**Background**

We rent cleaning machines to supermarkets and shops. Our customers want a driverless floor cleaning robot that sweeps up small litter, scrubs hard floors and takes the dirty water off again, and dust-mops dry floors on other rounds. Shop staff look after it, trolleys run into it, and it goes from site to site by van. We need 1,500 a year, as a middle-priced product.

**Goals**

- Scrub a path at least 300 mm wide and dust-mop one at least 430 mm wide, at 0.7 m/s or more.
- Carry at least 10 litres of clean water and take the dirty water back on board.
- Scrub for 2.5 hours on one charge, and recharge unattended within 6 hours at our dock. The dock gives up to 10 A at battery voltage through two flat contacts at the robot's rear.
- Staff change brushes, floor wipers and mop without tools.
- Staff empty the dirty water into a floor gully without lifting a full tank, and clean the tanks by hand between hires.

**Constraints**

- At most 550 mm wide, 850 mm long and 750 mm high in working order, to pass checkouts and fit our van racks.
- At most 65 kg dry, so that two people can lift it.
- Climb a 1 in 12 ramp with full water, and stand on it with the power off.
- Withstand a 200 N backward pull at its rear grip, and a 200 N foot load on any low part that projects at the rear.
- An emergency stop within reach, and any contact at the front, must stop all driven motion without relying on software.
- Shoppers, shelves and stairs are around it. Floors are level or gently ramped, indoors, and often wet.
- Covers damaged on hire must be replaceable one at a time.

# The design

**Where the width goes**

The 550 mm limit and the 300 mm scrubbing path settle the layout. I choose a roller brush 336 mm long and 80 mm in diameter. With its bearings, belt and litter drawer the head takes 437 mm. A driven wheel with its arm takes 103 mm. Wheels beside the head would make 437 + 2 × 103 = 643 mm, so the driven wheels go behind it and two 75 mm castors go in front.

A single disc brush of the same width loses on length: only about 240 mm is free between the castors and the squeegee. Two half-size discs would fit, but they push litter aside. The roller throws it back over a rubber ramp into a bin.

From front to rear I get castors, roller, bin, squeegee, wheels and mop. One side brush at the right front feeds the roller, so edges are swept on that side only.

**Three tools, three lifts**

Scrubbing needs the head and squeegee down, and dry mopping needs both up. The squeegee must also stay down after the head lifts, to collect the last water. One common lift can't do that, so each tool gets its own parallelogram with 60 mm links and 30 mm of lift. All three use the same 300 N self-locking actuator. A slot in each crank lets the tool float by 6 mm and follow the floor under its own weight. The mop's actuator is limited to 70 N, because its cover closes to within 2 mm of the skirt.

The squeegee is 400 mm wide, 32 mm beyond the roller at each end. Its rear blade bows back by 47 mm, so water runs to a pick-up in the middle. The mop pad is 480 mm wide and trails on a swivel with 11 degrees each way.

**Wheels**

Full of water the robot weighs about 66 kg. A 1 in 12 ramp asks for 66 × 9.81 × 0.083 = 54 N, plus some 13 N of rolling resistance. Two motors of 4.2 N m on 57 mm radius give 2 × 4.2 / 0.057 = 147 N.

A geared motor inboard of each wheel is the usual answer. Here only 56 mm remains between the axle's end and the lifts' pins. I put a direct-drive motor inside each wheel instead: stator on a fixed hollow axle, magnets in a turned aluminium drum. Its cable runs through the 8 mm bore.

Without gears nothing holds the robot at rest, so each wheel has a 3.2 N m brake that closes when the supply goes. The ramp needs 54 × 0.057 = 3.1 N m, and the pair give 6.4.

Each wheel hangs in a milled aluminium swing arm. The spring is compressed by 17 mm at 5.3 N/mm, and 90 N × 102 / 66 puts 139 N on the wheel. The pivot sits 33 mm above the floor and 66 mm ahead, so a newton of traction changes the wheel's load by only half a newton. The 15 mm stainless axle sees 139 × 45 = 6.3 N m at the arm, about 22 MPa where a flat is cut.

**Water, air and energy**

Two rotomoulded HDPE tanks stand side by side behind the battery. Removable tanks would mean lifting 11 kg out of the top, so these stay in. A hose in the rear drains the waste tank, and mouths of 106 mm let a hand in. Dirty water must rise 550 mm to the top of the standpipe, which is 5.4 kPa of the fan's 12. A float shuts the air path if the tank overfills. The wet exhaust goes down its own hose and out under the deck, away from the electronics.

Scrubbing takes 370 W with the fan at half power, so 2.5 hours need 925 Wh. A 25.6 V, 40 Ah iron phosphate pack holds 1,024 Wh in 9 kg. Lead-acid at about 35 Wh/kg would weigh 29 kg and break the mass limit.

**Structure and processes at 1,500 a year**

A 5 mm steel deck, 438 by 564 mm, carries everything. It weighs nearly 9 kg, but it takes tapped threads directly. The 2 mm galvanised sheets above it need press nuts. Brackets and links are S355, laser-cut, folded and powder-coated: no tools to pay for, and holes that matter are drilled or reamed afterwards. Staff touch the blade keepers, the mop plate, the head's left side plate, the squeegee's carrier and the door jambs, so their cut edges are deburred and rounded.

The head's hood is an aluminium extrusion, because one section gives the walls, the bin's rails and the screw ports. Drums, end plates and housings are turned, with related seats cut in one chucking; shafts are turned from both ends.

Covers are moulded ABS, mostly 3 mm thick. Thermoforming has cheaper tools, but the rear panel alone needs screw pads, deep pockets and a hose channel. Moulding asks for draft, even walls and many tools; that is the price of covers that can be replaced singly. Side doors hold by magnets.

Motors, brakes, actuators, bearings, castors, brushes, fan, pump, battery and sensors are bought.

**Stopping and wiring**

The stop button at the top rear and a pressure-sensitive edge along the front both feed a safety relay. It drops the contactor for wheels, roller and fan, and the rail for lifts, pump, valve and side brush. The wheel brakes then close. A lidar looks out through the slot above the skirt, with two depth cameras, four ultrasonic sensors and six drop sensors around it.

Cables run down both sides, through grommets in shelf and deck. On the control board, outputs that the stop must cut have a different plug from the lights, whose rail stays live.

**Building and servicing it**

Wheels, head, squeegee, mop and bulkhead are built on benches. Brackets, castors, tools and wheels go under the deck, then skirts and sills, the shelf with its bulkhead, battery, tanks and top plate. Side and front panels drop into the sills and are screwed at the top, and the rear one is screwed at top and foot; crown, lid and doors close it.

To change the roller, staff take off the left door, pull the litter drawer, undo two thumb nuts and draw off the head's left side plate. Two thumb screws free the squeegee's blade set, and a pull pin frees the mop. The side brush pulls down off its shaft.

**Check against the brief**

Three of the changes asked for below, the bigger battery, the padding on the front and the waste tank's extra room, are not in the model that follows yet. All three must be made before its release.

- Paths: met, 336 mm and 480 mm. Speed: met by rating, 0.84 m/s at 140 rpm.
- Clean water: met, 11 litres. The waste tank's full switch trips just under 10 litres, so a round that recovers nearly everything ends early. To take back all 11, the waste tank must grow, or its switch and standpipe rise. At half power the fan's 12 kPa fall to about 12 × 0.5^(2/3) = 7.6 without flow, against 5.4 of lift; what remains at working flow must be worked out and tried.
- Run time: met on paper with a new battery, 1,024 / 370 = 2.8 hours; missed with one that has lost a tenth of its capacity, 922 / 370 = 2.49. The pack must grow to 50 Ah: at 80% that leaves 1,280 × 0.8 / 370 = 2.8 hours. It charges in 5 if the computer sleeps meanwhile, and adds about 2 kg. Room for it is still to be found between the cable ways, the units above and the lower camera. The 370 W is itself an estimate: fan, side brush, brakes, lights, water and electronics take about 250, and the roller at its rating 6 × 25.6 = 154 more, before the wheels. So the draw must be measured before the pack's size is settled. At the pump's full 1 l/min the water would last 11 minutes, so the controller runs it, and opens the valve, for only a quarter of each second. At 0.7 m/s that leaves 0.75 × 0.7 = 0.5 m between two pulses, over which the roller must spread the water. At 0.25 l/min a tank lasts 44 minutes, and staff refill it three times on a charge. Whether these 18 ml/m² are enough to clean with, and are spread evenly, is to be tried. Charging: 40 Ah / 10 A = 4 hours; docking is to be tested.
- Size: met, 493 mm wide and 740 mm long over the mop's full swing, 679 mm high over the beacon.
- Mass: 55 kg is an estimate, to be weighed; the bigger battery makes it 57, and the padding adds to that.
- Ramp: met for torque and brakes. Climbing needs a grip of about 0.22 at the tyres forwards and 0.27 backwards, where traction unloads them; wet tiles are to be tested.
- Tool-free changes: met for roller, mop and side brush. A set screw would need a key, so the brush's hub snaps onto the motor's grooved shaft and pulls off by hand. It is 35 mm high and passes out under the safety edge, 42 mm above the floor. The squeegee's thumb screws sit behind the rear door jambs, and reaching them is to be tried.
- Rear pull: the two upper panel screws share 200 N; the ABS round them is to be tested. With the brakes closed, the wheels give way at 6.4 / 0.057 = 112 N.
- Foot load: with the mop down, it passes into the floor. With the mop raised, a foot on the cover's rear edge twists the carrier's web and bends the tongue behind it. In 3 mm sheet, with a web 20 mm wide, they would see about 255 MPa in shear and 200 × 128 / (46 × 3² / 6) = 371 MPa in bending, above the steel's 205 and 355. So the carrier is 5 mm thick. Its web is set back from the links, which dip toward it when the mop is up, and is 15 mm wide. That gives 200 × 125 / 2 / (0.267 × 15 × 5²) = 125 MPa in shear and 200 × 118 / (46 × 5² / 6) = 123 MPa in bending: the carrier holds. The cover's thin top, its hold against tipping about its two side screws, and a foot on the end of the raised pad are to be tested.
- Stop circuit: button and edge work without software, to be tested. The one button, 631 mm above the floor, is in reach from the rear; from the front it lies 0.53 m back, and the buyer must be asked whether a second is needed there. The edge reaches only from 42 to 66 mm above the floor, so an overhanging shelf or trolley basket meets the front panel instead: missed there. Pressure-sensitive padding on the same relay must cover the whole front, the crown's included, except the lidar's slot and the sunken cameras with their view of the floor, in one piece per cover. It can't be as thick as the stopping distance: even from 0.7 m/s the brakes' 112 N need 66 × 0.7² / (2 × 112) = 0.14 m, and the length limit leaves 0.11. So the controller slows the robot near people, to a speed at which the force of a hit, still to be measured, does no harm. The padding's thickness, its switching force and its leads through the covers are still to be worked out.
- Shoppers, shelves and stairs: sensors provided; stopping short of them is to be tested.
- Draining and hand cleaning: provided, to be tested.
- Single covers: met as separate pieces, but side and front panels come off only after the crown, and a skirt lies under the sills and needs a workshop.
- Cost: not costed. Nineteen ABS mouldings are the main risk; prices for their tools and for the bought parts are needed before release.

Other weak spots: the small bin needs frequent emptying, and how well the roller throws wet litter over its 22 mm lip is to be tried. The tyre's clearance at full rebound needs checking on the first unit, and so do the arm hangers' flanges at the limit of grip.

design.py (build123d, millimetres) builds the pieces and their assembly, and ends with product, the parts list, where each made piece names the folder of its shop programs. Its other words: bodies: what moves as one, the first standing still; joins: how the copies of a body hold; joints: a tree, each at 0 in the pose drawn; stops: copies that meet at the end of a range; loops: pins that close a linkage; couples: gears, screws, belts and cables; rolls: how it runs on the floor; springs: their two ends; cables: drawn only; order: each copy with the way it comes from, and how far; show: about six seconds of the product at work; along: threaded on before the wire is fixed; carries: the load of its use; yearly: how many are made in a year; spec: the ratings, loads, sizes and flows of such a product; drives: what moves each axis; tools: tool points with their payload. Part 1 of 6:

FILE: design.py
"""Commercial floor cleaning robot. x to its right, y forward, z up; the origin is on the floor under the drive axle."""

import functools
import math

from build123d import *


SIDES = (-1, 1)
FAR = 900  # reach of a cutting body
CLEAR = {3: 3.4, 4: 4.5, 5: 5.5, 6: 6.6}  # clearance holes
CORE = {3: 2.5, 4: 3.3, 5: 4.2, 6: 5.0}  # tap drills
PITCH = {3: 0.5, 4: 0.7, 5: 0.8, 6: 1.0}
SNUG, TIGHT, TIGHT_SHAFT = 0.97, 0.012, 0.01  # share of a rubber bore on its shaft; interference of a bearing in its housing, and on a turning shaft (m5)

# Shell: four round corners that lean inward
WALL = 3
CORNER_X, CORNER_REAR_Y, CORNER_FRONT_Y = 94, 58, 370  # centres of the corners, at the lower band
SHELL_R, SHELL_Z = 125, 173  # their radius, and the height of the lower band
LEAN, NOSE_LEAN = 0.065, 0.135  # inward slope all round, and what the front leans more
PANEL_FOOT_Z, PANEL_HALF, GAP = 164, 100, 0.6
SEAM_Z, SEAM_TILT = 592, 8.8  # the joint under the crown falls toward the front
EAR_YS, EAR_W, EAR_H, EAR_SCREW_H = (112, 282), 28, 22, 13
RIB_YS = (140, 260)
SONAR_Z, SONAR_ANGLES, SONAR_D = 210, (44, 56), 16
SONAR_BAR = (195, 2.5, 0.8)  # the ridge under each pair: height, width, rise
BAND_T, BAND_H, LOWER_BAND_Z, LOWER_BAND_END_X = 3, 12.5, 167.5, 122
FEED_D = 9  # behind each light strip, for its plug

# Rear panel, measured up its face from the lower band
REAR_V = (-5, 425)
HANDLE_POCKET = (108, 358, 405, 30, 12)  # width, from, to, depth, corner radius
LADDER_RECESS = (112, 28, 284, 6, 10)
LADDER_POCKETS = ((100, 42, 99, 50, 5), (100, 149, 195, 50, 5), (100, 247, 277, 50, 5))
CHANNEL_X, CHANNEL_W, CHANNEL_TOP, CHANNEL_DEPTH, CHANNEL_MOUTH = 80, 31, 388, 30, 52
REAR_BEAD, REAR_FIELD = (123, 20, 412, 2.5, 1), (100, 20, 0.5)  # round the pockets: width, from, to, thickness, rise; between the contacts
REAR_SCREWS = ((-85, 413), (85, 413), (-85, 10), (28, 10))
PAD_H = 6  # pads between a panel and the frame
CONTACT, CONTACT_VS, STUD_XS = (94, 11, 2), (301, 338), (-34, 34)
HOSE_D, HOSE_DEPTH, HOSE_TOP_V, HOSE_CLIP_V, HOSE_BEND = 26, 13.5, 380, 318, 45

# Front panel
FRONT_V = (-8.5, 359)
FRONT_SCREWS = ((-60, 343), (60, 343))
CAMERA, CAMERA_SCREW_X = (90, 25, 25), 22.5
CAMERA_SEATS = ((292, 11, 27, 100, 0), (165, 41, 30, 176, 43))  # height on the panel, tilt, depth, width of the pocket, its flare toward the floor
FRONT_WALL, FRONT_RIB, FRONT_RIB_VS = (2, 24), (1.8, 14), (60, 230, 320)  # thickness and depth behind the panel

# Crown and lid
CROWN_Z, CONSOLE_Z, CONSOLE_Y = 651, 661, 217
TOP_INSET, TOP_EDGE_R = 3, 8
LID_FIELD, LID_FIELD_Y = (270, 150, 40, 0.6), 105
WELL, WELL_Y = (320, 156, 22), 126
GUTTER, OVERFLOW_AT, SPOUT = (22, 76, 10), (-84, -2), (15, 12, 12)  # drain the well; the spout's diameter, bore and length
GRIP_X, GRIP_Y, GRIP_Z, GRIP_LENGTHS = 171, 112, 636, (156, 184)
NOTCH_Y, NOTCH_Z, NOTCH_WIDTHS, NOTCH_DRAFT = -14, 613, (88, 126), 2
STOP_Z, BUTTON_X, BUTTON_Z = 631, 31, 625
MIC_Y, MIC_Z, MIC_D = 68, 614, 7
SCREEN, SCREEN_Y, SCREEN_SINK = (190, 116, 7), 290, 5.5
BEACON_AT, BEACON_D, BEACON_H = (-45, 370), 34, 18
HINGE_Y, HINGE_Z, KNUCKLE_R, KNUCKLE_X, KNUCKLE_W = 211, CONSOLE_Z, 5, 174, 6
KNUCKLE_L, HINGE_HOLE, HINGE_SEAT, LID_OPEN = 12, 4.3, 3.9, 173  # open, the lid lies on the beacon
CROWN_SCREWS = ((0, 62), (0, 190), (-132, 188), (132, 188))

# Base
SKIRT_Z, SKIRT_R, SKIRT_FRONT_Y, SKIRT_SHOULDER, SKIRT_FLANGE_R = (42, 150), (134, 132), 372, 6, 111
DOOR_Y, DOOR_PARTING = (110, SKIRT_FRONT_Y), 220
ARCH = ((74, 42), (48, 100), (-22, 129))
FINGER, FINGER_AT = (82, 22, 7), (203, 124)
SKIRT_SCREW_R, SKIRT_SCREW_ANGLES = 118, (8, 50)
JAMB_X, JAMB_W, JAMB_FOOT_Z, JAMB_SCREW_XS = 218, 16, 48, (194, 206)  # each door shuts on two steel jambs
JAMB_YS = (DOOR_Y[0] + 1 + JAMB_W / 2, DOOR_Y[1] - JAMB_W / 2 - 1)
DOOR_MAGNET_ZS, DOOR_MAGNET_H, PEG_Z, PEG_D, PEG_L = (58, 126), 3, 92, 4, 7
EDGE_Y, EDGE_T, EDGE_H, EDGE_HOLE = 418, 10, 24, 6
NECK_R, NECK_FRONT_Y, BRIM_Z, LIP_H = 109, 395, 161, 3
SILL_SCREWS = ((52, -38), (190, 150), (190, 340), (60, 382))

# Frame
DECK_Z, DECK_T, DECK_R, SHEET_T, NUT_HOLE = 142, 5, 125, 2, 5.4  # the deck is tapped; thinner sheets take press nuts
DECK_TOP = DECK_Z + DECK_T
SHELF_Z, SHELF_HALF, SHELF_FOOT, SHELF_Y = 202, 161, 178, (-16, 384)
SHELF_LEG_Y, SHELF_LIP = (20, 358), 10
SHELF_SCREWS = tuple((s * 171, y) for s in SIDES for y in (33, 160, 345))
BULKHEAD_Y, BULKHEAD_HALF, FLANGE = 216, 170, 22
BULKHEAD_SCREWS = tuple((x, BULKHEAD_Y + 14) for x in (-140, -20, 140))
POST_Y, POST_HALF = 9, 45
POST_SCREWS = tuple((s * 30, POST_Y - 14) for s in SIDES)
TOP_Z, TOP_HALF, TOP_SIDE_Y, TOP_Y = 600, 175, (84, 310), (-24, 380)
STRUT_W, STRUT_FOOT_Y, STRUT_TOP, STRUT_SCREWS = 24, 56, (228, 560), ((188, 49), (188, 63))  # brace the top plate against the deck
BATTERY, BATTERY_Y, BATTERY_POSTS = (260, 146, 190), 313, ((60, 55), (110, 55))  # minus, plus
BATTERY_POST, BOOT, BATTERY_PLAY = (14, 6), (22, 14), 0.5  # diameter and height; play before the shelf's lip
STRAP_Y, STRAP_W, STRAP_T, STRAP_GAP, BATTERY_PAD, PAD_PITCH = 316, 44, 1.5, 3, (40, 40, 4.5), 210
STRAP_SCREWS = tuple((s * 143, STRAP_Y + y) for s in SIDES for y in (-12, 12))
VENT_XS, VENT_Y = (80, 94, 108, 122), 262
DECK_WAYS = {"left wheel": (-108, 12), "right wheel": (108, 12), "roller": (112, 150), "spray": (-168, 377), "front": (-82, 376), "brush": (122, 376), "speaker": (-146, 300)}
DECK_WAY_D, TOP_WAY_D, SUCTION_WAY_D = 20, 28, 42
SHELF_WAY, SHELF_WAYS = (20, 50), ((-143, 266), (143, 266))
TOP_WAYS = ((-146, 262), (-146, 298), (-134, 334))

# Tanks and water
TANK, TANK_X, TANK_Y, TANK_WALL, TANK_R = (168, 200, 390), 87, 112, 4, 16
TANK_RIB_ZS, TANK_RIB_R, TANK_RIB_DEPTH = (130, 255), 25, 5
NECK_Y, NECK_D, NECK_H, MOUTH_D = 13, 128, 20, 106  # in the tank's own frame, like its ports; a hand passes the mouth
NECK_HOLE = NECK_D + 6  # in the well, for a seal
STANDPIPE_AT, DRAIN_AT, OUTLET_AT = (0, -11), (CHANNEL_X - TANK_X, -60), (-25, -52)
PIPE_D, PIPE_WALL, PIPE_Z, PORT_D, DRAIN_D = 32, 2, (216, 550), 40, 25
INLET_Z, SOCKET_L, SOCKET_BORE = 165, 18, PIPE_D - 0.08  # the standpipe lifts out of its socket for cleaning
SMALL_PORT_D, FITTING_D, SEAL_RIM = 18, 12, 2
TANK_CAP, CAP_PLUG, CAP_TAB, CAP_TURN = (120, 3), (100, 14), (28, 84), 50  # diameter and height of disc and plug; width and reach of the tab
BREATHER_D, TANK_STOP = 2, (45, (270, 320))  # the bulkhead's ears: reach and height
CUFF_L, CUFF_LAP = 30, 22
CAGE_D, CAGE_PORT_D, CAGE_OFFSET, CAGE_L, BALL_D, BALL_SEAT = 40, 48, 22, 92, 32, (23, 10)  # the float hangs upright in the waste cap; its seat's bore and depth
AIR_Z, AIR_HOSE_D, AIR_BORE, AIR_SPIGOT_L, AIR_LAP = 631, 30, 25, 46, 17  # the hose from there to the fan
EXHAUST_AT, EXHAUST_D, OVERFLOW_D, OVERFLOW_WALL, OUTFALL_Z = (180.5, 300), 28, 20, 1.5, 132  # both end under the deck
OVERFLOW_L = TOP_Z - 1 - OUTFALL_Z
LEVEL_PORT_ZS = (30, 330)  # clean tank empty, waste tank full
DRAIN_Z, DRAIN_SPIGOT_Y, WATER_Z = 184, (12, 34), 176
PUMP_AT, VALVE_AT = (-112, 160), (-112, 250)

# Electrics: size, place on the bulkhead (x, z) or the top plate (x, y), and screw pitch
WHEEL_DRIVER = ((150, 88, 31), (-81, 446), (162, 0))
ROLLER_DRIVER = ((55, 68, 25), (37, 448), (0, 80))
DRIVE_FUSES = ((32, 60, 25), (84, 448), (0, 72))
CONTACTOR = ((40, 56, 40), (123, 448), (0, 68))
FUSE = ((22, 60, 25), (157, 448), (0, 72))
SAFETY_RELAY = ((24, 66, 60), (28, 545), (0, 78))
UNIT_EAR_T, SOCKET_DEPTH = 3, 8
COMPUTER = ((150, 110, 38), (-12, 300), (120, 0))
JACK, JACK_PITCH, JACK_ZS, PLUG_L = (16, 11), 19, (17, 30), 40  # two rows of five in its left face, and the room that a plug takes
RADIO = ((60, 44, 22), (97, 355), (40, 0))
SPEAKER = ((60, 50, 28), (-122, 205), (40, 0))  # under the deck
CONVERTER = ((74, 44, 26), (0, 364), (54, 0))  # under the top plate
LIGHT_BLOCK, LIGHT_BLOCK_AT, LIGHT_SOCKETS = (42, 16, 14), (-86, 369), (-15, -5, 5, 15)  # left strip, feed, front and right strips
BOARD, BOARD_AT, BOARD_HOLES, STANDOFF_H, SUPPORT_PITCH = (160, 90, 1.6), (-78, 544), (150, 80), 8, 58
PLUGS = {  # on the board, whose x is the robot's left
    "supply": (-70, -12), "contactor": (-62, -38), "beacon": (-52, -38), "upper band": (-42, -38), "lower band": (-32, -38), "side brush": (-22, -38), "valve": (-12, -38), "pump": (-2, -38),
    "head lift": (14, -38), "squeegee lift": (35, -38), "mop lift": (56, -38),
    "safety edge": (73, -27), "right drop": (73, -15), "left drop": (73, -2), "sonar 1": (73, 11), "sonar 2": (73, 24),
    "clean level": (62, 38), "stop button": (48, 38), "power button": (35, 38), "computer": (23, 38), "wheel driver": (10, 38), "roller driver": (-3, 38), "fan": (-16, 38),
    "waste level": (-29, 38), "sonar 3": (-42, 38), "sonar 4": (-55, 38),
}
FAN_Y, FAN_D, FAN_L, FAN_INLET, FAN_PCD, FAN_OUTLET = 294, 104, 85, 36, 90, (58, 44, 76)  # it hangs under the top plate
LIDAR_Y, LIDAR_D, LIDAR_H, LIDAR_PITCH = 440, 58, 60, 40
DROP, DROP_PITCH, NOSE_DROP_X = (34, 14, 18), 24, 66  # two look ahead, beside the lower camera
DROP_AT = ((189, 87, 90), (86, -38, 0))  # under the deck on each side: ahead of the wheel, and at the rear; x, y and turn

# Wheels: along the axle from the wheel's inner face
WHEEL_D, WHEEL_W, WHEEL_X, TYRE_EDGE = 114, 50, 153, 7
AXLE_Z = WHEEL_D / 2
CAP_STEPS, CAP_WALL = ((88, 52), (72, 59)), 2  # diameter, height
DRUM_D, DRUM_BORE, DRUM_Z, DRUM_FLOOR, DRUM_BOSS = 98, 84, (5, 48), 45, (36, 56)
STACK_D, STACK_Z, MAGNET_Z = 75, (19, 41), (18, 42)
PLATE_T, PLATE_SEAT_Z, PLATE_BOSS, RIM_PCD = 8, 5.5, (40, 14.5), 91
AXLE_D, AXLE_END, AXLE_FLAT, AXLE_BORE, COLLAR, STATOR_SEAT_D = 15, -44, 6.5, 8, (19, 25), 17
AXLE_LEAD_Z, AXLE_LEAD_D, STATOR_FLAT, RIM_THREAD = 19, 6.5, 7.5, 7  # the leads leave on both sides of the collar, and are potted there with silicone
BEARING_6001, BEARING_6002, BEARING_3001 = (12, 28, 8), (15, 32, 9), (12, 28, 12)
WHEEL_SEAL_D, SEAL_W = 25, 5
BRAKE_D, BRAKE_Z, BRAKE_FLANGE, BRAKE_PCD, BRAKE_SINK = 82, (-17.5, -5.5), (62, 5), 50, 2  # keyed on the axle's flat

# Swing arms, about the axle. The pivot lies low, so that each newton of traction loads or unloads a wheel by only half a newton.
ARM_W, ARM_PIVOT, ARM_EYE_R, ARM_TOP, ARM_TAIL = 24, (66, -24), 11, 14, (-54, -20, 1.5)
ARM_X, GUIDE_SLOT = WHEEL_X + AXLE_END + ARM_W / 2, (19, 10)
CLAMP_PITCH, CLAMP_T, CLAMP_GAP, CLAMP_THREAD, AXLE_PLAY = 26, 4, 0.5, 14, 0.1
SPRING_Y, SPRING_D, SPRING_WIRE, SPRING_FREE, SPRING_COILS = -36, 28, 3, 88, 10  # 5.3 N/mm: 140 N on a wheel at ride height, with the water on board
SPRING_FITTED = DECK_Z - AXLE_Z - ARM_TOP
GUIDE_L, BUMP, WASHER_T, ARM_RANGE = 100, (13, 58), 1.6, (-7, 7)
ARM_FORK, HANGER_T, HANGER_W, HANGER_SCREWS = ARM_W / 2 + 1.2, 4, 28, (54, 15)  # the hangers stand beyond the bushes' flanges

# Castors and side brush
CASTOR_X, CASTOR_Y = 85, 432
CASTOR_D = 75  # wheel diameter
CASTOR_W = 25  # tread width
CASTOR_H = 97  # total height, floor to plate top
CASTOR_PL = 60  # plate length
CASTOR_PW = 60  # plate width
CASTOR_PT = 2  # plate thickness
CASTOR_HX = 48  # bolt holes apart, along the plate's length
CASTOR_HY = 48  # bolt holes apart, along its width
CASTOR_HOLE = 6.2  # bolt hole
CASTOR_OFF = 27  # axle behind the swivel axis
CASTOR_HUB = 29  # hub length, between the fork's legs
CASTOR_AXLE = 6  # axle bolt
CASTOR_T = 2  # fork sheet thickness
CASTOR_RACE = 40  # diameter of the swivel bearing
CASTOR_RH = 8  # height of the swivel bearing
CRADLE_HALF, CRADLE_Y = 125, (398, 471)
CRADLE_SCREWS = tuple((s * 139, y) for s in SIDES for y in (412, 452))
BRUSH_AT, BRUSH_D, BRUSH_MOTOR_Z, BRUSH_PCD, BRUSH_TURN = (186, 412), 112, 70, 28, -35
BRUSH_WALL_Y, BRUSH_SCREWS = -27, ((-12, -42), (12, -42))

# Lifts: three like parallelograms
BRACKET_T, PIN_D, BUSH_D, EYE_R = 3, 8, 10, 8
LINK_L, LINK_RISE, LINK_HALF, LINK_WEB, CHEEK_X = 60, 30, 44.5, 24, 46
LINK_FLOOR = -EYE_R - 2 * BRACKET_T - 1
LIFT, PIVOT_Z, HORN_L, HORN_LEAD = 30, 86, 60, 14  # the horn leans toward the tool
DROOP = math.degrees(math.asin(LIFT / 2 / LINK_L))
REACH = LINK_L * math.cos(math.radians(DROOP))
TOOL_PIN_Z = PIVOT_Z - LIFT / 2
CHEEK_YS, CHEEK_PITCH, CHEEK_SCREW_X = (37, 158), 26, 61
LIFTS = {  # pivot, way of the links, way of the actuator, side of the horn
    "mop": (CHEEK_YS[0] - CHEEK_PITCH / 2, -1, 1, -1), "squeegee": (CHEEK_YS[1] - CHEEK_PITCH / 2, -1, -1, 1), "head": (CHEEK_YS[1] + CHEEK_PITCH / 2, 1, 1, 1)}
HORN_X, HORN_SLOT = LINK_HALF - BRACKET_T / 2, (12, 68, 17)  # in the deck: width, length, middle from the pivot
HORN_TIP = Vector(HORN_LEAD, HORN_L).rotate(Axis.Z, -DROOP)
STROKE = LIFT * HORN_L / LINK_L
ACTUATOR_Z = PIVOT_Z + LINK_RISE + HORN_TIP.Y
ACTUATOR_SHUT, ACTUATOR_PIN = 121, 6
FLOAT = 6  # at work the rod backs off so far in the horn's slot, and the tool lies on the floor by its weight
LUG_SCREWS = ((-14, -8), (-14, 8))
TOOL_Z, TOOL_SCREWS = 42, tuple((s * 28, y) for s in SIDES for y in (-13, 0))
GAUGE_D, GAUGE_W, SHOULDER_L = 20, 5.6, 6  # wheels under head and squeegee, on shoulder screws

# Brush head: the roller leads, and throws the litter back over a rubber ramp into the bin
HEAD_Y, HEAD_FOOT_Z, END_CAP_X, END_CAP_TOP = (139, 350), 9, 221, 68
END_CAP_SCREWS, END_CAP_DISH, BIN_SCREW = ((259, 34), (332, 42)), 22, (232, 22)
END_CAP_GRIP = (200, 70, 30)  # a notch for the fingers, behind the door: middle, length, depth
ROLLER_Y, ROLLER_D, ROLLER_L, ROLLER_CORE = 298, 80, 336, 44
ROLLER_Z = ROLLER_D / 2
HOOD_HALF, HOOD_T, HEAD_PLATE_T, HEAD_TOP = 170, 2.5, 5, 97
BIN_Y, BIN_Z, BIN_LIP, BIN_WALL, BIN_PLAY = (158.5, 243), (12.5, 38.5), 22, 2, 1.2
BIN_NOSE, BIN_DRAINS = (10, 3), (10, 30, 220)  # its lead-in: length and taper; slots in its floor: count, pitch and y
HOOD_REAR_Y, HOOD_FRONT_Y, HOOD_TOP, HOOD_MOUTH_Z, LEDGE_Y, HOOD_RIB = 156, 344, 85, 30, 200, (163, 2, 33)  # ledge and rib are the bin's rails
HOOD_LINE = (
    (LEDGE_Y, BIN_Z[0] - HOOD_T / 2), (HOOD_REAR_Y, BIN_Z[0] - HOOD_T / 2), (HOOD_REAR_Y, TOOL_Z - HOOD_T / 2), (244, TOOL_Z - HOOD_T / 2),
    (256, HOOD_TOP), (HOOD_FRONT_Y, HOOD_TOP), (HOOD_FRONT_Y, HOOD_MOUTH_Z))
HOOD_PORTS, PORT_R, PORT_THREAD, STUD_L = ((151, 17), (278, 89), (341.5, 82.5)), 4.8, 12, 25
RAMP_KNEE, RAMP_TIP, RAMP_T = (252, BIN_LIP), (279, 1), 3
HEAD_GAUGE = (343, 16)  # carries the head once the bristles have given way by 6
POT_H, MAGNET_D, MAGNET_SEAT = 11.5, 10, 10.2  # magnets of the drawer and the doors
SPRAY_AT, SPRAY_D, SPRAY_WALL, SPRAY_HALF, SPRAY_HOLES, JET_D = (354, 72), 8, 1, 140, 7, 1
JET_PITCH, FITTING_DEPTH, SPRAY_CLIP_X, SPRAY_CLIP_HOLE = 40, 13, 100, 5
HOUSING_FLANGE, HOUSING_BOSS, HOUSING_SPIGOT, HOUSING_PCD, HOUSING_SEAT, ROLLER_SEAL_D = (50, 10), (35, 19.5), 35, 42, 5.5, 30
SHAFT_D, SHAFT_END, SHAFT_FLAT, SHAFT_PLAY, DOG_X, STUB_NOSE = 15, 210, (9, 4.5), 0.5, 158, (135, 7, 8)  # the nose: place, diameter, length
BELT_PITCH, BELT_TEETH, PULLEY_TEETH, BELT_X, MOTOR_RISE = 3, 106, (18, 54), 196.4, 161
PULLEY_PD = tuple(BELT_PITCH * n / math.pi for n in PULLEY_TEETH)
BELT_FREE = BELT_PITCH * (BELT_TEETH - sum(PULLEY_TEETH) / 2)
BELT_SPAN = (BELT_FREE + math.sqrt(BELT_FREE**2 - 2 * (PULLEY_PD[1] - PULLEY_PD[0]) ** 2)) / 4
MOTOR_AT, *BELT_COVER_SCREWS = ((ROLLER_Y + r * math.cos(math.radians(MOTOR_RISE)), ROLLER_Z + r * math.sin(math.radians(MOTOR_RISE))) for r in (BELT_SPAN, 42, 64))
MOTOR_D, MOTOR_L, MOTOR_PCD, MOTOR_PILOT, BELT_SET = 57, 80, 38, 25, 2  # the motor slides to tighten the belt
COVER_WALL, COVER_SINK, BELT_COVER_X, BELT_COVER_RS = 2.5, 6, 216, (31.5, 30)

# Squeegee: apex and radius of its rear and front faces, which meet at the tips
SQUEEGEE_ARCS, SQUEEGEE_HALF, SPACER_HALF, SPACER_T, BLADE_H = ((74, 450), (108, 1500)), 200, 185, 12, 28
BLADE_T, KEEPER_T, BLADE_SCREW_XS = 3, 1.5, ((-150, -50, 50, 150), (-138, -46, 46, 138))
KEEPER_Z, CARRIER_TOP, CARRIER_BRIM = BLADE_H - SPACER_T, BLADE_H + BRACKET_T, 7
BLADE_THREAD, BLADE_NOTCH_XS, BLADE_NOTCH = 8, (-150, -90, -30, 30, 90, 150), (6, 6)
PICKUP, PICKUP_AT, THUMB_X = (30, 22), (0, (SQUEEGEE_ARCS[0][0] + SQUEEGEE_ARCS[1][0]) / 2), 166  # the water gathers at the apex
DUCT_W, DUCT_H, DUCT_WALL, DUCT_BACK, DUCT_EAR = 30, 17, 2, 5, (5, 12, 3.5)  # the ears: screw from the wall, width, thickness
SPIGOT_AT, SPIGOT_D, SPIGOT_TOP = (TANK_X, TANK_Y + STANDPIPE_AT[1]), 28, 70
ROLL_Y, ROLL_Z, ROLL_STOP_X, ROLL_STOP_HOLE, ROLL_TAB_X, ROLL_RANGE = 61, 42, 26, 10.2, (-14, 40), 2.5  # it levels itself on this pivot
FORK_Z, SQUEEGEE_GAUGE, GAUGE_EAR = 55, (69, 58, 13), (46, 20)  # the wheels carry it once the blades have folded by 3

# Mop, about its swivel
SWIVEL_Y, MOP_SWING, MOP_SWING_LIMIT, MOP_LEVEL, HANDLE_SWING = -112, 10, 11, 5, 49
MOP, MOP_Y, MOP_PAD_T, MOP_PLATE_T = (480, 84, 14), -28, 6, 4
SADDLE_W, SADDLE_Y, SADDLE_TOP, SADDLE_FLOOR, SADDLE_PLAY, LEVEL_Z = 90, (-52, 10), 47, 4, 0.6, 37
SADDLE_SCREWS = tuple((s * 31, y) for s in SIDES for y in (-38, -4))
YOKE_Z, YOKE_EAR, TONGUE_Z, TONGUE_W, TONGUE_TAIL = 51, 30, 55, 46, 27
TONGUE_T, MOP_WEB_Y = 5, (-20, -5)  # the carrier bears a foot on the raised mop; its web, from the lift's pins, stands back from the links
SWIVEL_SCREWS = ((0, 0), (0, -36))  # the swivel, and the stop that runs in a slot of the tongue
HOLDER_W, HOLDER_Y, HOLDER_Z, HOLDER_SCREW = 110, (-60, 46), (54, 97), (-22, 73)
HOLDER_MOUTH = (35, 72)  # half width and top
HOLDER_FIELD, HOLDER_WASHER = (84, 26, 0.8), (12, 4.3, 1)  # sunk in its rear face; under each screw


# Frames and shapes that several pieces share
def shell_radius(z):
    return SHELL_R - LEAN * (z - SHELL_Z)


def nose_y(z):
    return CORNER_FRONT_Y - NOSE_LEAN * (z - SHELL_Z)


def frame(origin, z_dir, x_dir=None):
    return Plane(origin, x_dir or ((0, 1, 0) if abs(z_dir[0]) > 0.5 else (1, 0, 0)), z_dir)


UP, DOWN, AHEAD, ASTERN, LEFT, RIGHT = (0, 0, 1), (0, 0, -1), (0, 1, 0), (0, -1, 0), (-1, 0, 0), (1, 0, 0)
SEAM = Plane.XY.offset(SEAM_Z).rotated((-SEAM_TILT, 0, 0))
REAR_FACE = frame((0, CORNER_REAR_Y - SHELL_R, SHELL_Z), (0, -1, LEAN))
FRONT_FACE = frame((0, CORNER_FRONT_Y + SHELL_R, SHELL_Z), (0, 1, LEAN + NOSE_LEAN), (-1, 0, 0))
NOTCH_FACE = frame((0, NOTCH_Y, STOP_Z), (0, -1, math.tan(math.radians(NOTCH_DRAFT))))
UPPER_FEED, LOWER_FEED = Plane(FRONT_FACE.from_local_coords((86, FRONT_V[1] + 8)), FRONT_FACE.x_dir, FRONT_FACE.z_dir), (0, 1)  # leads of the light strips
BULKHEAD_FACE = frame((0, BULKHEAD_Y + SHEET_T, 0), AHEAD, (-1, 0, 0))


def sonar_seats(side):
    r = shell_radius(SONAR_Z)
    ways = [Vector(side * math.cos(math.radians(a)), -math.sin(math.radians(a)), 0) for a in SONAR_ANGLES]
    return [Plane(Vector(side * CORNER_X, CORNER_REAR_Y, SONAR_Z) + w * r, Vector(-w.Y, w.X, 0), w + Vector(0, 0, LEAN)) for w in ways]


def band_feed(side):
    z = LOWER_BAND_Z + BAND_H / 2
    return frame((side * (CORNER_X + shell_radius(z)), CORNER_FRONT_Y - 10, z), (side, 0, LEAN))


def panel_bores(side):
    return [*((SONAR_D, seat) for seat in sonar_seats(side)), (FEED_D, band_feed(side))]


def mic_seat(side):
    return frame((side * (CORNER_X + shell_radius(MIC_Z)), MIC_Y, MIC_Z), (side, 0, LEAN))


def camera_seat(v, tilt, depth, *_):
    return Plane((0, v, -depth)).rotated((tilt, 0, 0))


def ear_screw(y):
    return SEAM.from_local_coords((0, y, EAR_SCREW_H))


def skirt_screws(centre_y, way):
    """Round two corners of the base, and two across its end."""
    return [*((s * (CORNER_X + SKIRT_SCREW_R * math.cos(a)), centre_y + way * SKIRT_SCREW_R * math.sin(a)) for s in SIDES for a in map(math.radians, SKIRT_SCREW_ANGLES)), *((s * 25, centre_y + way * SKIRT_SCREW_R) for s in SIDES)]


REAR_SKIRT_SCREWS, FRONT_SKIRT_SCREWS = skirt_screws(CORNER_REAR_Y, -1), skirt_screws(SKIRT_FRONT_Y, 1)


def pair(centre, pitch):
    return [(centre[0] + s * pitch[0] / 2, centre[1] + s * pitch[1] / 2) for s in SIDES]


def ring(d, count, start=0, centre=(0, 0)):
    return [(centre[0] + d / 2 * math.cos(a), centre[1] + d / 2 * math.sin(a)) for a in (math.radians(start + 360 * k / count) for k in range(count))]


def grid(centre, pitch):
    return [(centre[0] + a * pitch[0] / 2, centre[1] + b * pitch[1] / 2) for a in SIDES for b in SIDES]


def lift_places(name):
    """The pivot of the lower link, the tool's lower pin, the horn's pin and the actuator's lug."""
    y, way, side, hand = LIFTS[name]
    horn = Vector(hand * HORN_X, y + way * HORN_TIP.X, ACTUATOR_Z)
    length = ACTUATOR_SHUT + (STROKE if way != side else FLOAT)
    return Vector(0, y, PIVOT_Z), Vector(0, y + way * REACH, TOOL_PIN_Z), horn, horn + Vector(0, side * length, 0)


def lug_place(name):
    lug = lift_places(name)[3]
    return Location((lug.X, lug.Y, DECK_TOP), (0, 0, 180 if lug.X < 0 else 0))


def cap_place(side):
    """On top of a tank's neck, with the tab toward the middle of the well."""
    return Location((side * TANK_X, TANK_Y + NECK_Y, SHELF_Z + TANK[2] + NECK_H), (0, 0, -side * CAP_TURN))


TOOL_PLACE = Location((0, lift_places("head")[1].Y, TOOL_Z))
BRACKET_PLACE = Location(BRUSH_AT, BRUSH_TURN)
DROP_PLACES = [Location((s * x, y), turn) for s in SIDES for x, y, turn in DROP_AT]
CAGE_AT = (cap_place(1) * Location((0, CAGE_OFFSET, TANK_CAP[1]))).position
FAN_AT = (CAGE_AT.X, FAN_Y)


def spots(place, points):
    return [tuple((place * Location(p)).position)[:2] for p in points]


def span(x, y, z):
    """A block between two values on each axis."""
    return Solid.make_box(x[1] - x[0], y[1] - y[0], z[1] - z[0], Plane((x[0], y[0], z[0])))


def rod(d, start, end):
    way = Vector(end) - Vector(start)
    return Solid.make_cylinder(d / 2, way.length, Plane(start, z_dir=way))


def beyond(plane):
    """All that lies in front of a plane."""
    return span((-FAR, FAR), (-FAR, FAR), (0, FAR)).moved(plane.location)


def lofted(*sections):
    """Straight flanks between rounded rectangles, each (z, width, length, radius, x, y)."""
    with BuildPart() as body:
        for z, w, length, r, x, y in sections:
            with BuildSketch(Plane((x, y, z))):
                RectangleRounded(w, length, r)
        loft(ruled=True)
    return body.part


def drafted(w, length, r, z0, z1, at=(0, 0), draft=1):
    """A rounded block that has its full size at z0 and narrows toward z1."""
    less = abs(z1 - z0) * math.tan(math.radians(draft))
    return lofted((z0, w, length, r, *at), (z1, w - 2 * less, length - 2 * less, r - less, *at))


def plan(z, r, front_y, rear_y=CORNER_REAR_Y):
    return z, 2 * (CORNER_X + r), front_y - rear_y + 2 * r, r, 0, (front_y + rear_y) / 2


def hull(z0, z1, inset=0):
    return lofted(*(plan(z, shell_radius(z) - inset, nose_y(z)) for z in (z0, z1)))


def turned(*profile):
    """A solid of revolution about z through (diameter, z) points."""
    with BuildPart() as body:
        with BuildSketch(Plane.XZ):
            Polygon(*[(d / 2, z) for d, z in profile], align=None)
        revolve(axis=Axis.Z)
    return body.part


def tube(d, bore, z0, z1):
    return turned((bore, z0), (d, z0), (d, z1), (bore, z1))


def boss(d, z0, z1, at=(0, 0), draft=0.7):
    """A round boss with its full diameter at z0."""
    return Solid.make_cone(d / 2, d / 2 - abs(z1 - z0) * math.tan(math.radians(draft)), abs(z1 - z0), Plane((*at, z0), z_dir=(0, 0, z1 - z0)))


def bent(points, t, radius=None):
    """The section of a sheet whose middle follows the points; the inner radius is one thickness unless given."""
    line = [Vector(p) for p in points]
    ways = [(b - a).normalized() for a, b in zip(line, line[1:])]
    turns = list(zip([ways[0], *ways], [*ways, ways[-1]]))
    mitres = [Vector(-(a + b).Y, (a + b).X) * (t / 2 / (1 + a.dot(b))) for a, b in turns]
    with BuildSketch() as section:
        Polygon(*[p - m for p, m in zip(line, mitres)], *[p + m for p, m in zip(line, mitres)][::-1], align=None)
        for p, m, (a, b) in list(zip(line, mitres, turns))[1:-1]:
            for side in SIDES:
                inner = side * a.cross(b).Z > 0
                fillet(section.vertices().sort_by_distance(p + m * side)[0], (radius or t) + (0 if inner else t))
    return section.sketch


def strip_x(points, t, x0, x1, radius=None):
    """A bent strip drawn in (y, z), from x0 to x1."""
    with BuildPart() as strip:
        extrude(Plane.YZ.offset(x0) * bent(points, t, radius), x1 - x0, dir=(1, 0, 0))
    return strip.part


def strip_y(points, t, y0, y1):
    """A bent strip drawn in (x, z), from y0 to y1."""
    with BuildPart() as strip:
        extrude(Plane.XZ.offset(-y0) * bent(points, t), y1 - y0, dir=AHEAD)
    return strip.part


def drills(d, points, plane=Plane.XY, depth=(-6, 6)):
    """Round cutters square to a plane."""
    return [rod(d, plane.from_local_coords((*p, depth[0])), plane.from_local_coords((*p, depth[1]))) for p in points]


def bores(seats):
    """Cutters through a wall, each given by its diameter and the plane of its mouth."""
    return [drills(d, [(0, 0)], seat, (2, -WALL - 2))[0] for d, seat in seats]


def tapped(size, points, plane, thread):
    """Blind tapped holes that go in behind a plane."""
    return drills(size, points, plane, (1, -thread)) + drills(CORE[size], points, plane, (1, -thread - 3 * PITCH[size]))


def level(z):
    return Plane.XY.offset(z)


def behind(face, v, depth):
    """The (y, z) of a point behind a leaning panel."""
    return tuple(face.from_local_coords((0, v, -depth)))[1:]


# Covers
def ear(y, inset=0):
    """A stepped ear of the left panel, which rises inside the crown. With an inset, the room outside it."""
    outer, inner = -CORNER_X - shell_radius(ear_screw(y).Z - EAR_SCREW_H) + WALL / 2, -TOP_HALF
    with BuildPart() as part:
        with BuildSketch(Plane(SEAM.from_local_coords((0, y, 0)), (1, 0, 0), -SEAM.y_dir)):
            if inset:
                Polygon((outer - 20, -2.5), (inner - inset, -1.5), (inner - inset, EAR_H + 10), (outer - 20, EAR_H + 11), align=None)
            else:
                Polygon((outer, -WALL - GAP), (inner, -WALL - 0.2), (inner, EAR_H), (inner - WALL, EAR_H), (inner - WALL, -0.4), (outer, -GAP - 0.2), align=None)
        extrude(amount=EAR_W / 2 + inset, both=True)
    return part.part


def sonar_bar():
    """A low ridge on the left rear corner."""
    (z, w, rise), (first_angle, last_angle) = SONAR_BAR, SONAR_ANGLES
    r = shell_radius(z)
    with BuildPart() as bar:
        with BuildSketch(Plane((-CORNER_X, CORNER_REAR_Y, z), LEFT, AHEAD).rotated((0, 0, first_angle - 3))):
            Polygon((r - 1, -w / 2 - 0.4), (r + rise, 0.3 - w / 2), (r + rise, w / 2 - 0.3), (r - 1, w / 2 + 0.4), align=None)
        revolve(axis=Axis((-CORNER_X, CORNER_REAR_Y, 0), UP), revolution_arc=last_angle - first_angle + 6)
    return bar.part


@functools.cache
def side_panel_moulding():
    with BuildPart() as panel:
        add(hull(PANEL_FOOT_Z, TOP_Z + 10))
        add(hull(PANEL_FOOT_Z - 1, TOP_Z + 11, WALL), mode=Mode.SUBTRACT)
        add(span((-PANEL_HALF - GAP / 2, FAR), (-FAR, FAR), (0, FAR)), mode=Mode.SUBTRACT)
        add(beyond(SEAM.offset(-GAP)), mode=Mode.SUBTRACT)
        for y in RIB_YS:
            inside = frame((-CORNER_X - shell_radius(360) + WALL, y, 360), (1, 0, -LEAN))
            with BuildSketch(inside.offset(-1)):
                Rectangle(2, 320)
            extrude(amount=8, taper=1.5)
        add([sonar_bar(), *(ear(y) for y in EAR_YS)])
        add(drills(CLEAR[4], [tuple(ear_screw(y))[1:] for y in EAR_YS], Plane.YZ.offset(-TOP_HALF), (1, -WALL - 1)), mode=Mode.SUBTRACT)
    return panel.part


def make_left_panel():
    with BuildPart() as panel:
        add(side_panel_moulding())
        add(bores(panel_bores(-1)), mode=Mode.SUBTRACT)
    return panel.part


def make_right_panel():
    with BuildPart() as panel:
        add(mirror(make_left_panel(), Plane.YZ, mode=Mode.PRIVATE))
    return panel.part


def pocket(w, v0, v1, depth, r, x=0, grow=0):
    return drafted(w + 2 * grow, v1 - v0 + 2 * grow, r + grow, 1 - grow, -depth - grow, (x, (v0 + v1) / 2), 1.5)


def rear_hollows(grow=0):
    channel = (CHANNEL_W + 1, REAR_V[0] - 20, CHANNEL_TOP, CHANNEL_DEPTH, 6, CHANNEL_X)
    return [pocket(*p, grow=grow) for p in (HANDLE_POCKET, LADDER_RECESS, *LADDER_POCKETS, channel)]


def hose_mouth():
    return span((CHANNEL_X - CHANNEL_W / 2 - 4, PANEL_HALF), (-FAR, CHANNEL_MOUTH), (-60, 2 - CHANNEL_DEPTH))


def make_rear_panel():
    half = PANEL_HALF - GAP / 2
    with BuildPart() as panel:
        add(span((-half, half), REAR_V, (-WALL, 0)))
        add(rear_hollows(WALL - 0.3))
        w, v0, v1, t, rise = REAR_BEAD
        with BuildSketch():
            with Locations((0, (v0 + v1) / 2)):
                RectangleRounded(w, v1 - v0, 15)
                RectangleRounded(w - 2 * t, v1 - v0 - 2 * t, 15 - t, mode=Mode.SUBTRACT)
        extrude(amount=rise)
        with BuildSketch():
            with Locations((0, sum(CONTACT_VS) / 2)):
                RectangleRounded(*REAR_FIELD[:2], 2)
        extrude(amount=-REAR_FIELD[2], mode=Mode.SUBTRACT)
        add([boss(9, -WALL + 1, -WALL - PAD_H, at, 1) for at in REAR_SCREWS])
        add(rear_hollows(), mode=Mode.SUBTRACT)
        add(span((-half, half), (REAR_V[0] - 30, REAR_V[0]), (-60, 10)), mode=Mode.SUBTRACT)
        add(hose_mouth(), mode=Mode.SUBTRACT)
        add(drills(CLEAR[4], REAR_SCREWS, depth=(1, -WALL - PAD_H)), mode=Mode.SUBTRACT)
        add(drills(CLEAR[3], [(x, v) for x in STUD_XS for v in CONTACT_VS]), mode=Mode.SUBTRACT)
        add(drills(CLEAR[3], [(CHANNEL_X, HOSE_CLIP_V)], level(-CHANNEL_DEPTH)), mode=Mode.SUBTRACT)
    return panel.part


def camera_hollow(v, tilt, depth, w, flare, grow=0):
    seat, a = camera_seat(v, tilt, depth), math.radians(tilt)
    high = CAMERA[1] * math.cos(a) + CAMERA[2] * math.sin(a) + 6
    middle = v - CAMERA[2] / 2 * math.sin(a)
    low = middle - high / 2 - flare
    with BuildPart() as hollow:
        add(pocket(w, low, middle + high / 2, depth + 30, 5, grow=grow))
        add(beyond(seat.offset(-grow)), mode=Mode.INTERSECT)
        if flare:  # a ramp keeps the lip out of the camera's view
            heel, lip = seat.from_local_coords((0, -CAMERA[1] / 2 - 3)), Vector(0, low + 7, 0)
            add(beyond(frame(lip, tuple(Vector(RIGHT).cross(heel - lip).normalized())).offset(-grow)), mode=Mode.INTERSECT)
    return hollow.part


def front_panel_moulding():
    half = PANEL_HALF - GAP / 2
    with BuildPart() as panel:
        add(span((-half, half), FRONT_V, (-WALL, 0)))
        add([camera_hollow(*seat, WALL - 0.3) for seat in CAMERA_SEATS])
        add([boss(9, -WALL + 1, -WALL - PAD_H, at, 1) for at in FRONT_SCREWS])
        wall_x, v0, v1 = half - FRONT_WALL[0] / 2 - 0.5, FRONT_V[0] + 12, FRONT_V[1] - 6
        with BuildSketch(level(-WALL)):  # a wall along each free edge
            with Locations(*pair((0, (v0 + v1) / 2), (2 * wall_x, 0))):
                Rectangle(FRONT_WALL[0], v1 - v0)
        extrude(amount=-FRONT_WALL[1], taper=0.6)
        with BuildSketch(level(-WALL)):
            with Locations(*[(0, v) for v in FRONT_RIB_VS]):
                Rectangle(2 * wall_x, FRONT_RIB[0])
        extrude(amount=-FRONT_RIB[1], taper=0.6)
        add([camera_hollow(*seat) for seat in CAMERA_SEATS], mode=Mode.SUBTRACT)
        add(drills(CLEAR[4], FRONT_SCREWS, depth=(1, -WALL - PAD_H)) + drills(FEED_D, [LOWER_FEED]), mode=Mode.SUBTRACT)
    return panel.part


def seat_bores(seat, x, pitch, lead):
    """Two screws, and between them the way for a plug."""
    plane = camera_seat(*seat)
    return [(d, plane.shift_origin(plane.from_local_coords((x + aside, 0)))) for d, aside in ((CLEAR[3], -pitch / 2), (CLEAR[3], pitch / 2), (lead, 0))]


CAMERA_BORES = [*(b for seat in CAMERA_SEATS for b in seat_bores(seat, 0, 2 * CAMERA_SCREW_X, 12)), *(b for s in SIDES for b in seat_bores(CAMERA_SEATS[1], s * NOSE_DROP_X, DROP_PITCH, FEED_D))]


def make_front_panel():
    with BuildPart() as panel:
        add(front_panel_moulding())
        add(bores(CAMERA_BORES), mode=Mode.SUBTRACT)
    return panel.part


def top_dome(z0, z1, inset=0):
    """The low dome that lid and console are cut from."""
    r = shell_radius(CROWN_Z) - TOP_INSET - inset
    with BuildPart() as dome:
        add(lofted(*(plan(z, r - LEAN * (z - CROWN_Z), nose_y(CROWN_Z)) for z in (z0, z1 - inset))))
        fillet(dome.edges().group_by(Axis.Z)[-1], TOP_EDGE_R - inset)
    return dome.part


def crown_body(inset=0):
    top, slope = CROWN_Z + 2, math.tan(math.radians(NOTCH_DRAFT))
    with BuildPart() as body:
        add(hull(500 - inset, CROWN_Z - inset, inset))
        add(top_dome(CROWN_Z - 10, CONSOLE_Z, inset) & beyond(frame((0, CONSOLE_Y + inset, CONSOLE_Z), (0, 1, -slope))))
        add(drafted(WELL[0] + 2 * inset, WELL[1] + 2 * inset, WELL[2] + inset, top, TOP_Z + WALL - inset, (0, WELL_Y), 2), mode=Mode.SUBTRACT)
        (w, length, r), (x, y) = GUTTER, OVERFLOW_AT
        add(drafted(w + 2 * inset, length + 2 * inset, r + inset, top, TOP_Z + WALL - inset, (x, y + (length - w) / 2), 2), mode=Mode.SUBTRACT)
        add(drafted(SCREEN[0] + 2 + 2 * inset, SCREEN[1] + 2 + 2 * inset, 7 + inset, CONSOLE_Z + 1, CONSOLE_Z - SCREEN_SINK - inset, (0, SCREEN_Y), 3), mode=Mode.SUBTRACT)
        for s in SIDES:  # finger grips under the lid
            rows = zip((GRIP_Z - inset, top), GRIP_LENGTHS, (0, 1))
            add(lofted(*((z, 80 + 2 * inset, length + 2 * inset, 4 + inset, s * (GRIP_X + 40 - lean), GRIP_Y) for z, length, lean in rows)), mode=Mode.SUBTRACT)
        rows = zip((NOTCH_Z - inset, top), NOTCH_WIDTHS)
        add(lofted(*((z, w + 2 * inset, 80 + 2 * inset, 3 + inset, 0, NOTCH_Y - 40 + slope * (z - STOP_Z)) for z, w in rows)), mode=Mode.SUBTRACT)
    return body.part


def hinge_line(d, x0, x1):
    return [rod(d, (s * x0, HINGE_Y, HINGE_Z), (s * x1, HINGE_Y, HINGE_Z)) for s in SIDES]


def hose_notch():
    """The fan's hose lies in it, high in the well's front wall."""
    r = AIR_HOSE_D / 2 + 0.5
    with BuildPart() as cut:
        with BuildSketch(Plane.XZ.offset(2 - HINGE_Y)):
            with Locations((CAGE_AT.X, AIR_Z)):
                Circle(r)
                Polygon((-r, 0), (r, 0), (r + 1, 2 * r), (-r - 1, 2 * r), align=None)
        extrude(amount=14)
    return cut.part


def crown_moulding():
    with BuildPart() as crown:
        add(crown_body())
        add(crown_body(WALL), mode=Mode.SUBTRACT)
        add(beyond(SEAM), mode=Mode.INTERSECT)
        for s in SIDES:  # hinge lugs
            with BuildSketch(Plane.YZ.offset(s * (KNUCKLE_X + KNUCKLE_W / 2))):
                with Locations((HINGE_Y, HINGE_Z)):
                    Circle(KNUCKLE_R)
                Polygon((HINGE_Y - KNUCKLE_R - 0.6, CROWN_Z - 1), (CONSOLE_Y + 1, CROWN_Z - 1), (CONSOLE_Y + 1, HINGE_Z), (HINGE_Y - KNUCKLE_R, HINGE_Z), align=None)
            extrude(amount=KNUCKLE_W / 2 - 0.3, both=True)
        add(boss(SPOUT[0], TOP_Z + 1, TOP_Z - SPOUT[2], OVERFLOW_AT))
        add([boss(SPOUT[1] - 0.4, TOP_Z - SPOUT[2], TOP_Z + WALL + 1, OVERFLOW_AT, -0.7), hose_notch()], mode=Mode.SUBTRACT)
        add(drills(NECK_HOLE, [(s * TANK_X, TANK_Y + NECK_Y) for s in SIDES], level(TOP_Z), (-1, WALL + 1)), mode=Mode.SUBTRACT)
        add(drills(CLEAR[4], CROWN_SCREWS, level(TOP_Z)), mode=Mode.SUBTRACT)
        add(drills(12, [BEACON_AT], level(CONSOLE_Z)), mode=Mode.SUBTRACT)
    return crown.part


SCREEN_LEAD = frame((-85, SCREEN_Y, CONSOLE_Z - SCREEN_SINK), UP)
BUTTON_SEAT = NOTCH_FACE.shift_origin(NOTCH_FACE.from_local_coords((BUTTON_X, BUTTON_Z - STOP_Z)))
CROWN_BORES = [(16, SCREEN_LEAD), (16.25, NOTCH_FACE), (12.2, BUTTON_SEAT), (FEED_D, UPPER_FEED), *((MIC_D, mic_seat(s)) for s in SIDES)]


def make_crown():
    with BuildPart() as crown:
        add(crown_moulding())
        add(bores(CROWN_BORES) + hinge_line(HINGE_SEAT, KNUCKLE_X, KNUCKLE_X + KNUCKLE_W), mode=Mode.SUBTRACT)
    return crown.part


def make_lid():
    with BuildPart() as lid:
        add(top_dome(CROWN_Z, CONSOLE_Z))
        add(top_dome(CROWN_Z - 1, CONSOLE_Z, WALL), mode=Mode.SUBTRACT)
        add(span((-FAR, FAR), (HINGE_Y, FAR), (0, FAR)), mode=Mode.SUBTRACT)
        add(drafted(*LID_FIELD[:3], CONSOLE_Z, CONSOLE_Z - LID_FIELD[3], (0, LID_FIELD_Y), 60), mode=Mode.SUBTRACT)
        for x in (-60, 0, 60):  # ribs
            with BuildSketch(Plane((x, WELL_Y - 25, CONSOLE_Z - 1), (1, 0, 0), DOWN)):
                Rectangle(1.9, 190)
            extrude(amount=7, taper=1.5)
        add(hinge_line(2 * KNUCKLE_R, KNUCKLE_X - KNUCKLE_L, KNUCKLE_X - 0.2))
        for s in SIDES:  # room for the crown's lugs
            add(span(sorted((s * (KNUCKLE_X - 0.2), s * FAR)), (HINGE_Y - KNUCKLE_R - 1.5, FAR), (0, FAR)), mode=Mode.SUBTRACT)
        add(hinge_line(HINGE_HOLE, KNUCKLE_X - KNUCKLE_L, KNUCKLE_X), mode=Mode.SUBTRACT)
    return lid.part


def neck(z0, z1, inset=0):
    """The set-back wall of the sills; it stops short of the lidar."""
    with BuildPart() as body:
        for z in (z0, z1):
            r = NECK_R - inset - 0.03 * (BRIM_Z - z)
            with BuildSketch(level(z)) as outline:
                Polygon((-CORNER_X - r, CORNER_REAR_Y - r), (CORNER_X + r, CORNER_REAR_Y - r), (CORNER_X + r, NECK_FRONT_Y - NECK_R + r), (-CORNER_X - r, NECK_FRONT_Y - NECK_R + r), align=None)
                fillet(outline.vertices().group_by(Axis.Y)[0], r)
                fillet(outline.vertices().group_by(Axis.Y)[-1], r - NECK_R + 20)
        loft(ruled=True)
    return body.part


def sill_ring(r0, z0, z1):
    return lofted(*(plan(z, shell_radius(PANEL_FOOT_Z) + r0, nose_y(PANEL_FOOT_Z)) for z in (z0, z1)))

@functools.cache
def make_left_sill():
    with BuildPart() as sill:
        add(sill_ring(3, BRIM_Z, PANEL_FOOT_Z + LIP_H))
        add(sill_ring(0.4, PANEL_FOOT_Z, PANEL_FOOT_Z + 9), mode=Mode.SUBTRACT)
        add(sill_ring(-WALL - 1.1, PANEL_FOOT_Z - 1, PANEL_FOOT_Z + LIP_H))  # the panels stand in the groove between the lips
        add(sill_ring(-WALL - 3.3, PANEL_FOOT_Z, PANEL_FOOT_Z + 9), mode=Mode.SUBTRACT)
        add(neck(DECK_TOP, BRIM_Z + 1))
        add(neck(DECK_TOP - 1, PANEL_FOOT_Z + 1, WALL), mode=Mode.SUBTRACT)
        for x, y in SILL_SCREWS:  # feet
            with BuildSketch(Plane((-x, y, DECK_TOP))):
                RectangleRounded(22, 22, 3)
            extrude(amount=WALL)
        add(drills(CLEAR[4], [(-x, y) for x, y in SILL_SCREWS], level(DECK_TOP)), mode=Mode.SUBTRACT)
        add(span((-GAP / 2, FAR), (-FAR, FAR), (0, FAR)), mode=Mode.SUBTRACT)
    return sill.part


def make_right_sill():
    with BuildPart() as sill:
        add(mirror(make_left_sill(), Plane.YZ, mode=Mode.PRIVATE))
    return sill.part


def skirt_radius(z):
    return SKIRT_R[0] + (SKIRT_R[1] - SKIRT_R[0]) * (z - SKIRT_Z[0]) / (SKIRT_Z[1] - SKIRT_Z[0])


def skirt_body(inset=0):
    with BuildPart() as body:
        add(lofted(*(plan(z, skirt_radius(z) - inset, SKIRT_FRONT_Y) for z in (SKIRT_Z[0] - 10 * inset, SKIRT_Z[1] - inset))))
        fillet(body.edges().group_by(Axis.Z)[-1], SKIRT_SHOULDER - inset)
    return body.part


@functools.cache
def skirt():
    with BuildPart() as band:
        add(skirt_body())
        add(skirt_body(WALL), mode=Mode.SUBTRACT)
        add(lofted(*(plan(z, SKIRT_FLANGE_R, SKIRT_FRONT_Y) for z in (DECK_Z, BRIM_Z))), mode=Mode.SUBTRACT)
    return band.part


def arches():
    with BuildPart() as cut:
        with BuildSketch(Plane.YZ):
            with BuildLine():
                ThreePointArc(*ARCH)
                Polyline(ARCH[2], (-150, ARCH[2][1]), (-150, 0), (ARCH[0][0], 0), ARCH[0])
            make_face()
        extrude(amount=FAR, both=True)
    return cut.part


def make_rear_skirt():
    with BuildPart() as part:
        add(skirt())
        add([span((-FAR, FAR), (DOOR_Y[0], FAR), (0, FAR)), arches()], mode=Mode.SUBTRACT)
        add(drills(CLEAR[4], REAR_SKIRT_SCREWS, level(DECK_TOP)), mode=Mode.SUBTRACT)
    return part.part


def make_front_skirt():
    with BuildPart() as part:
        add(skirt())
        add(span((-FAR, FAR), (-FAR, DOOR_Y[1]), (0, FAR)), mode=Mode.SUBTRACT)
        add(drills(CLEAR[4], FRONT_SKIRT_SCREWS, level(DECK_TOP)), mode=Mode.SUBTRACT)
        add(drills(EDGE_HOLE, [(0, SKIRT_Z[0] + EDGE_H / 2)], Plane.XZ.offset(-SKIRT_FRONT_Y - SKIRT_R[0])), mode=Mode.SUBTRACT)  # lead of the safety edge
    return part.part


def finger_recess(grow=0):
    face = frame((-CORNER_X - skirt_radius(FINGER_AT[1]), *FINGER_AT), (-1, 0, 0), (0, -1, 0))
    return drafted(FINGER[0] + 2 * grow, FINGER[1] + 2 * grow, 6 + grow, 1 - grow, -FINGER[2] - grow, draft=12).moved(face.location)


JAMB_FACE = frame((-JAMB_X, 0, 0), LEFT, ASTERN)


def jamb_gap(z):
    return CORNER_X + skirt_radius(z) - WALL - JAMB_X


@functools.cache
def make_left_door():
    with BuildPart() as door:
        add(skirt())
        add(span((-FAR, 0), (DOOR_Y[0] + 1, DOOR_Y[1] - 1), (0, FAR)), mode=Mode.INTERSECT)
        with BuildSketch(Plane.XZ):  # draft on its flange
            for z, fall in ((SKIRT_Z[1], -1), (DECK_TOP, 1)):
                Polygon((-DOOR_PARTING, z), (-DOOR_PARTING + 20, z + 0.25 * fall), (-DOOR_PARTING + 20, z - fall), align=None)
        extrude(amount=FAR, both=True, mode=Mode.SUBTRACT)
        add(finger_recess(WALL - 0.3))
        add(finger_recess(), mode=Mode.SUBTRACT)
        for y in JAMB_YS:  # at each jamb a peg between two magnets
            add(boss(PEG_D + 0.4, jamb_gap(PEG_Z) + 1, -PEG_L, (-y, PEG_Z), 2).moved(JAMB_FACE.location))
            for z in DOOR_MAGNET_ZS:
                add(boss(MAGNET_SEAT + 3.6, jamb_gap(z) + 1, 0, (-y, z)).moved(JAMB_FACE.location))
                add(drills(MAGNET_SEAT, [(-y, z)], JAMB_FACE, (0, DOOR_MAGNET_H)) + drills(MAGNET_D - 2, [(-y, z)], JAMB_FACE, (0, jamb_gap(z))), mode=Mode.SUBTRACT)
    return door.part


def make_right_door():
    with BuildPart() as door:
        add(mirror(make_left_door(), Plane.YZ, mode=Mode.PRIVATE))
    return door.part


def make_contact():
    with BuildPart() as strip:
        with BuildSketch():
            RectangleRounded(*CONTACT[:2], 2)
            with Locations(*[(x, 0) for x in STUD_XS]):
                Circle(1.5, mode=Mode.SUBTRACT)
        extrude(amount=CONTACT[2])
    return strip.part
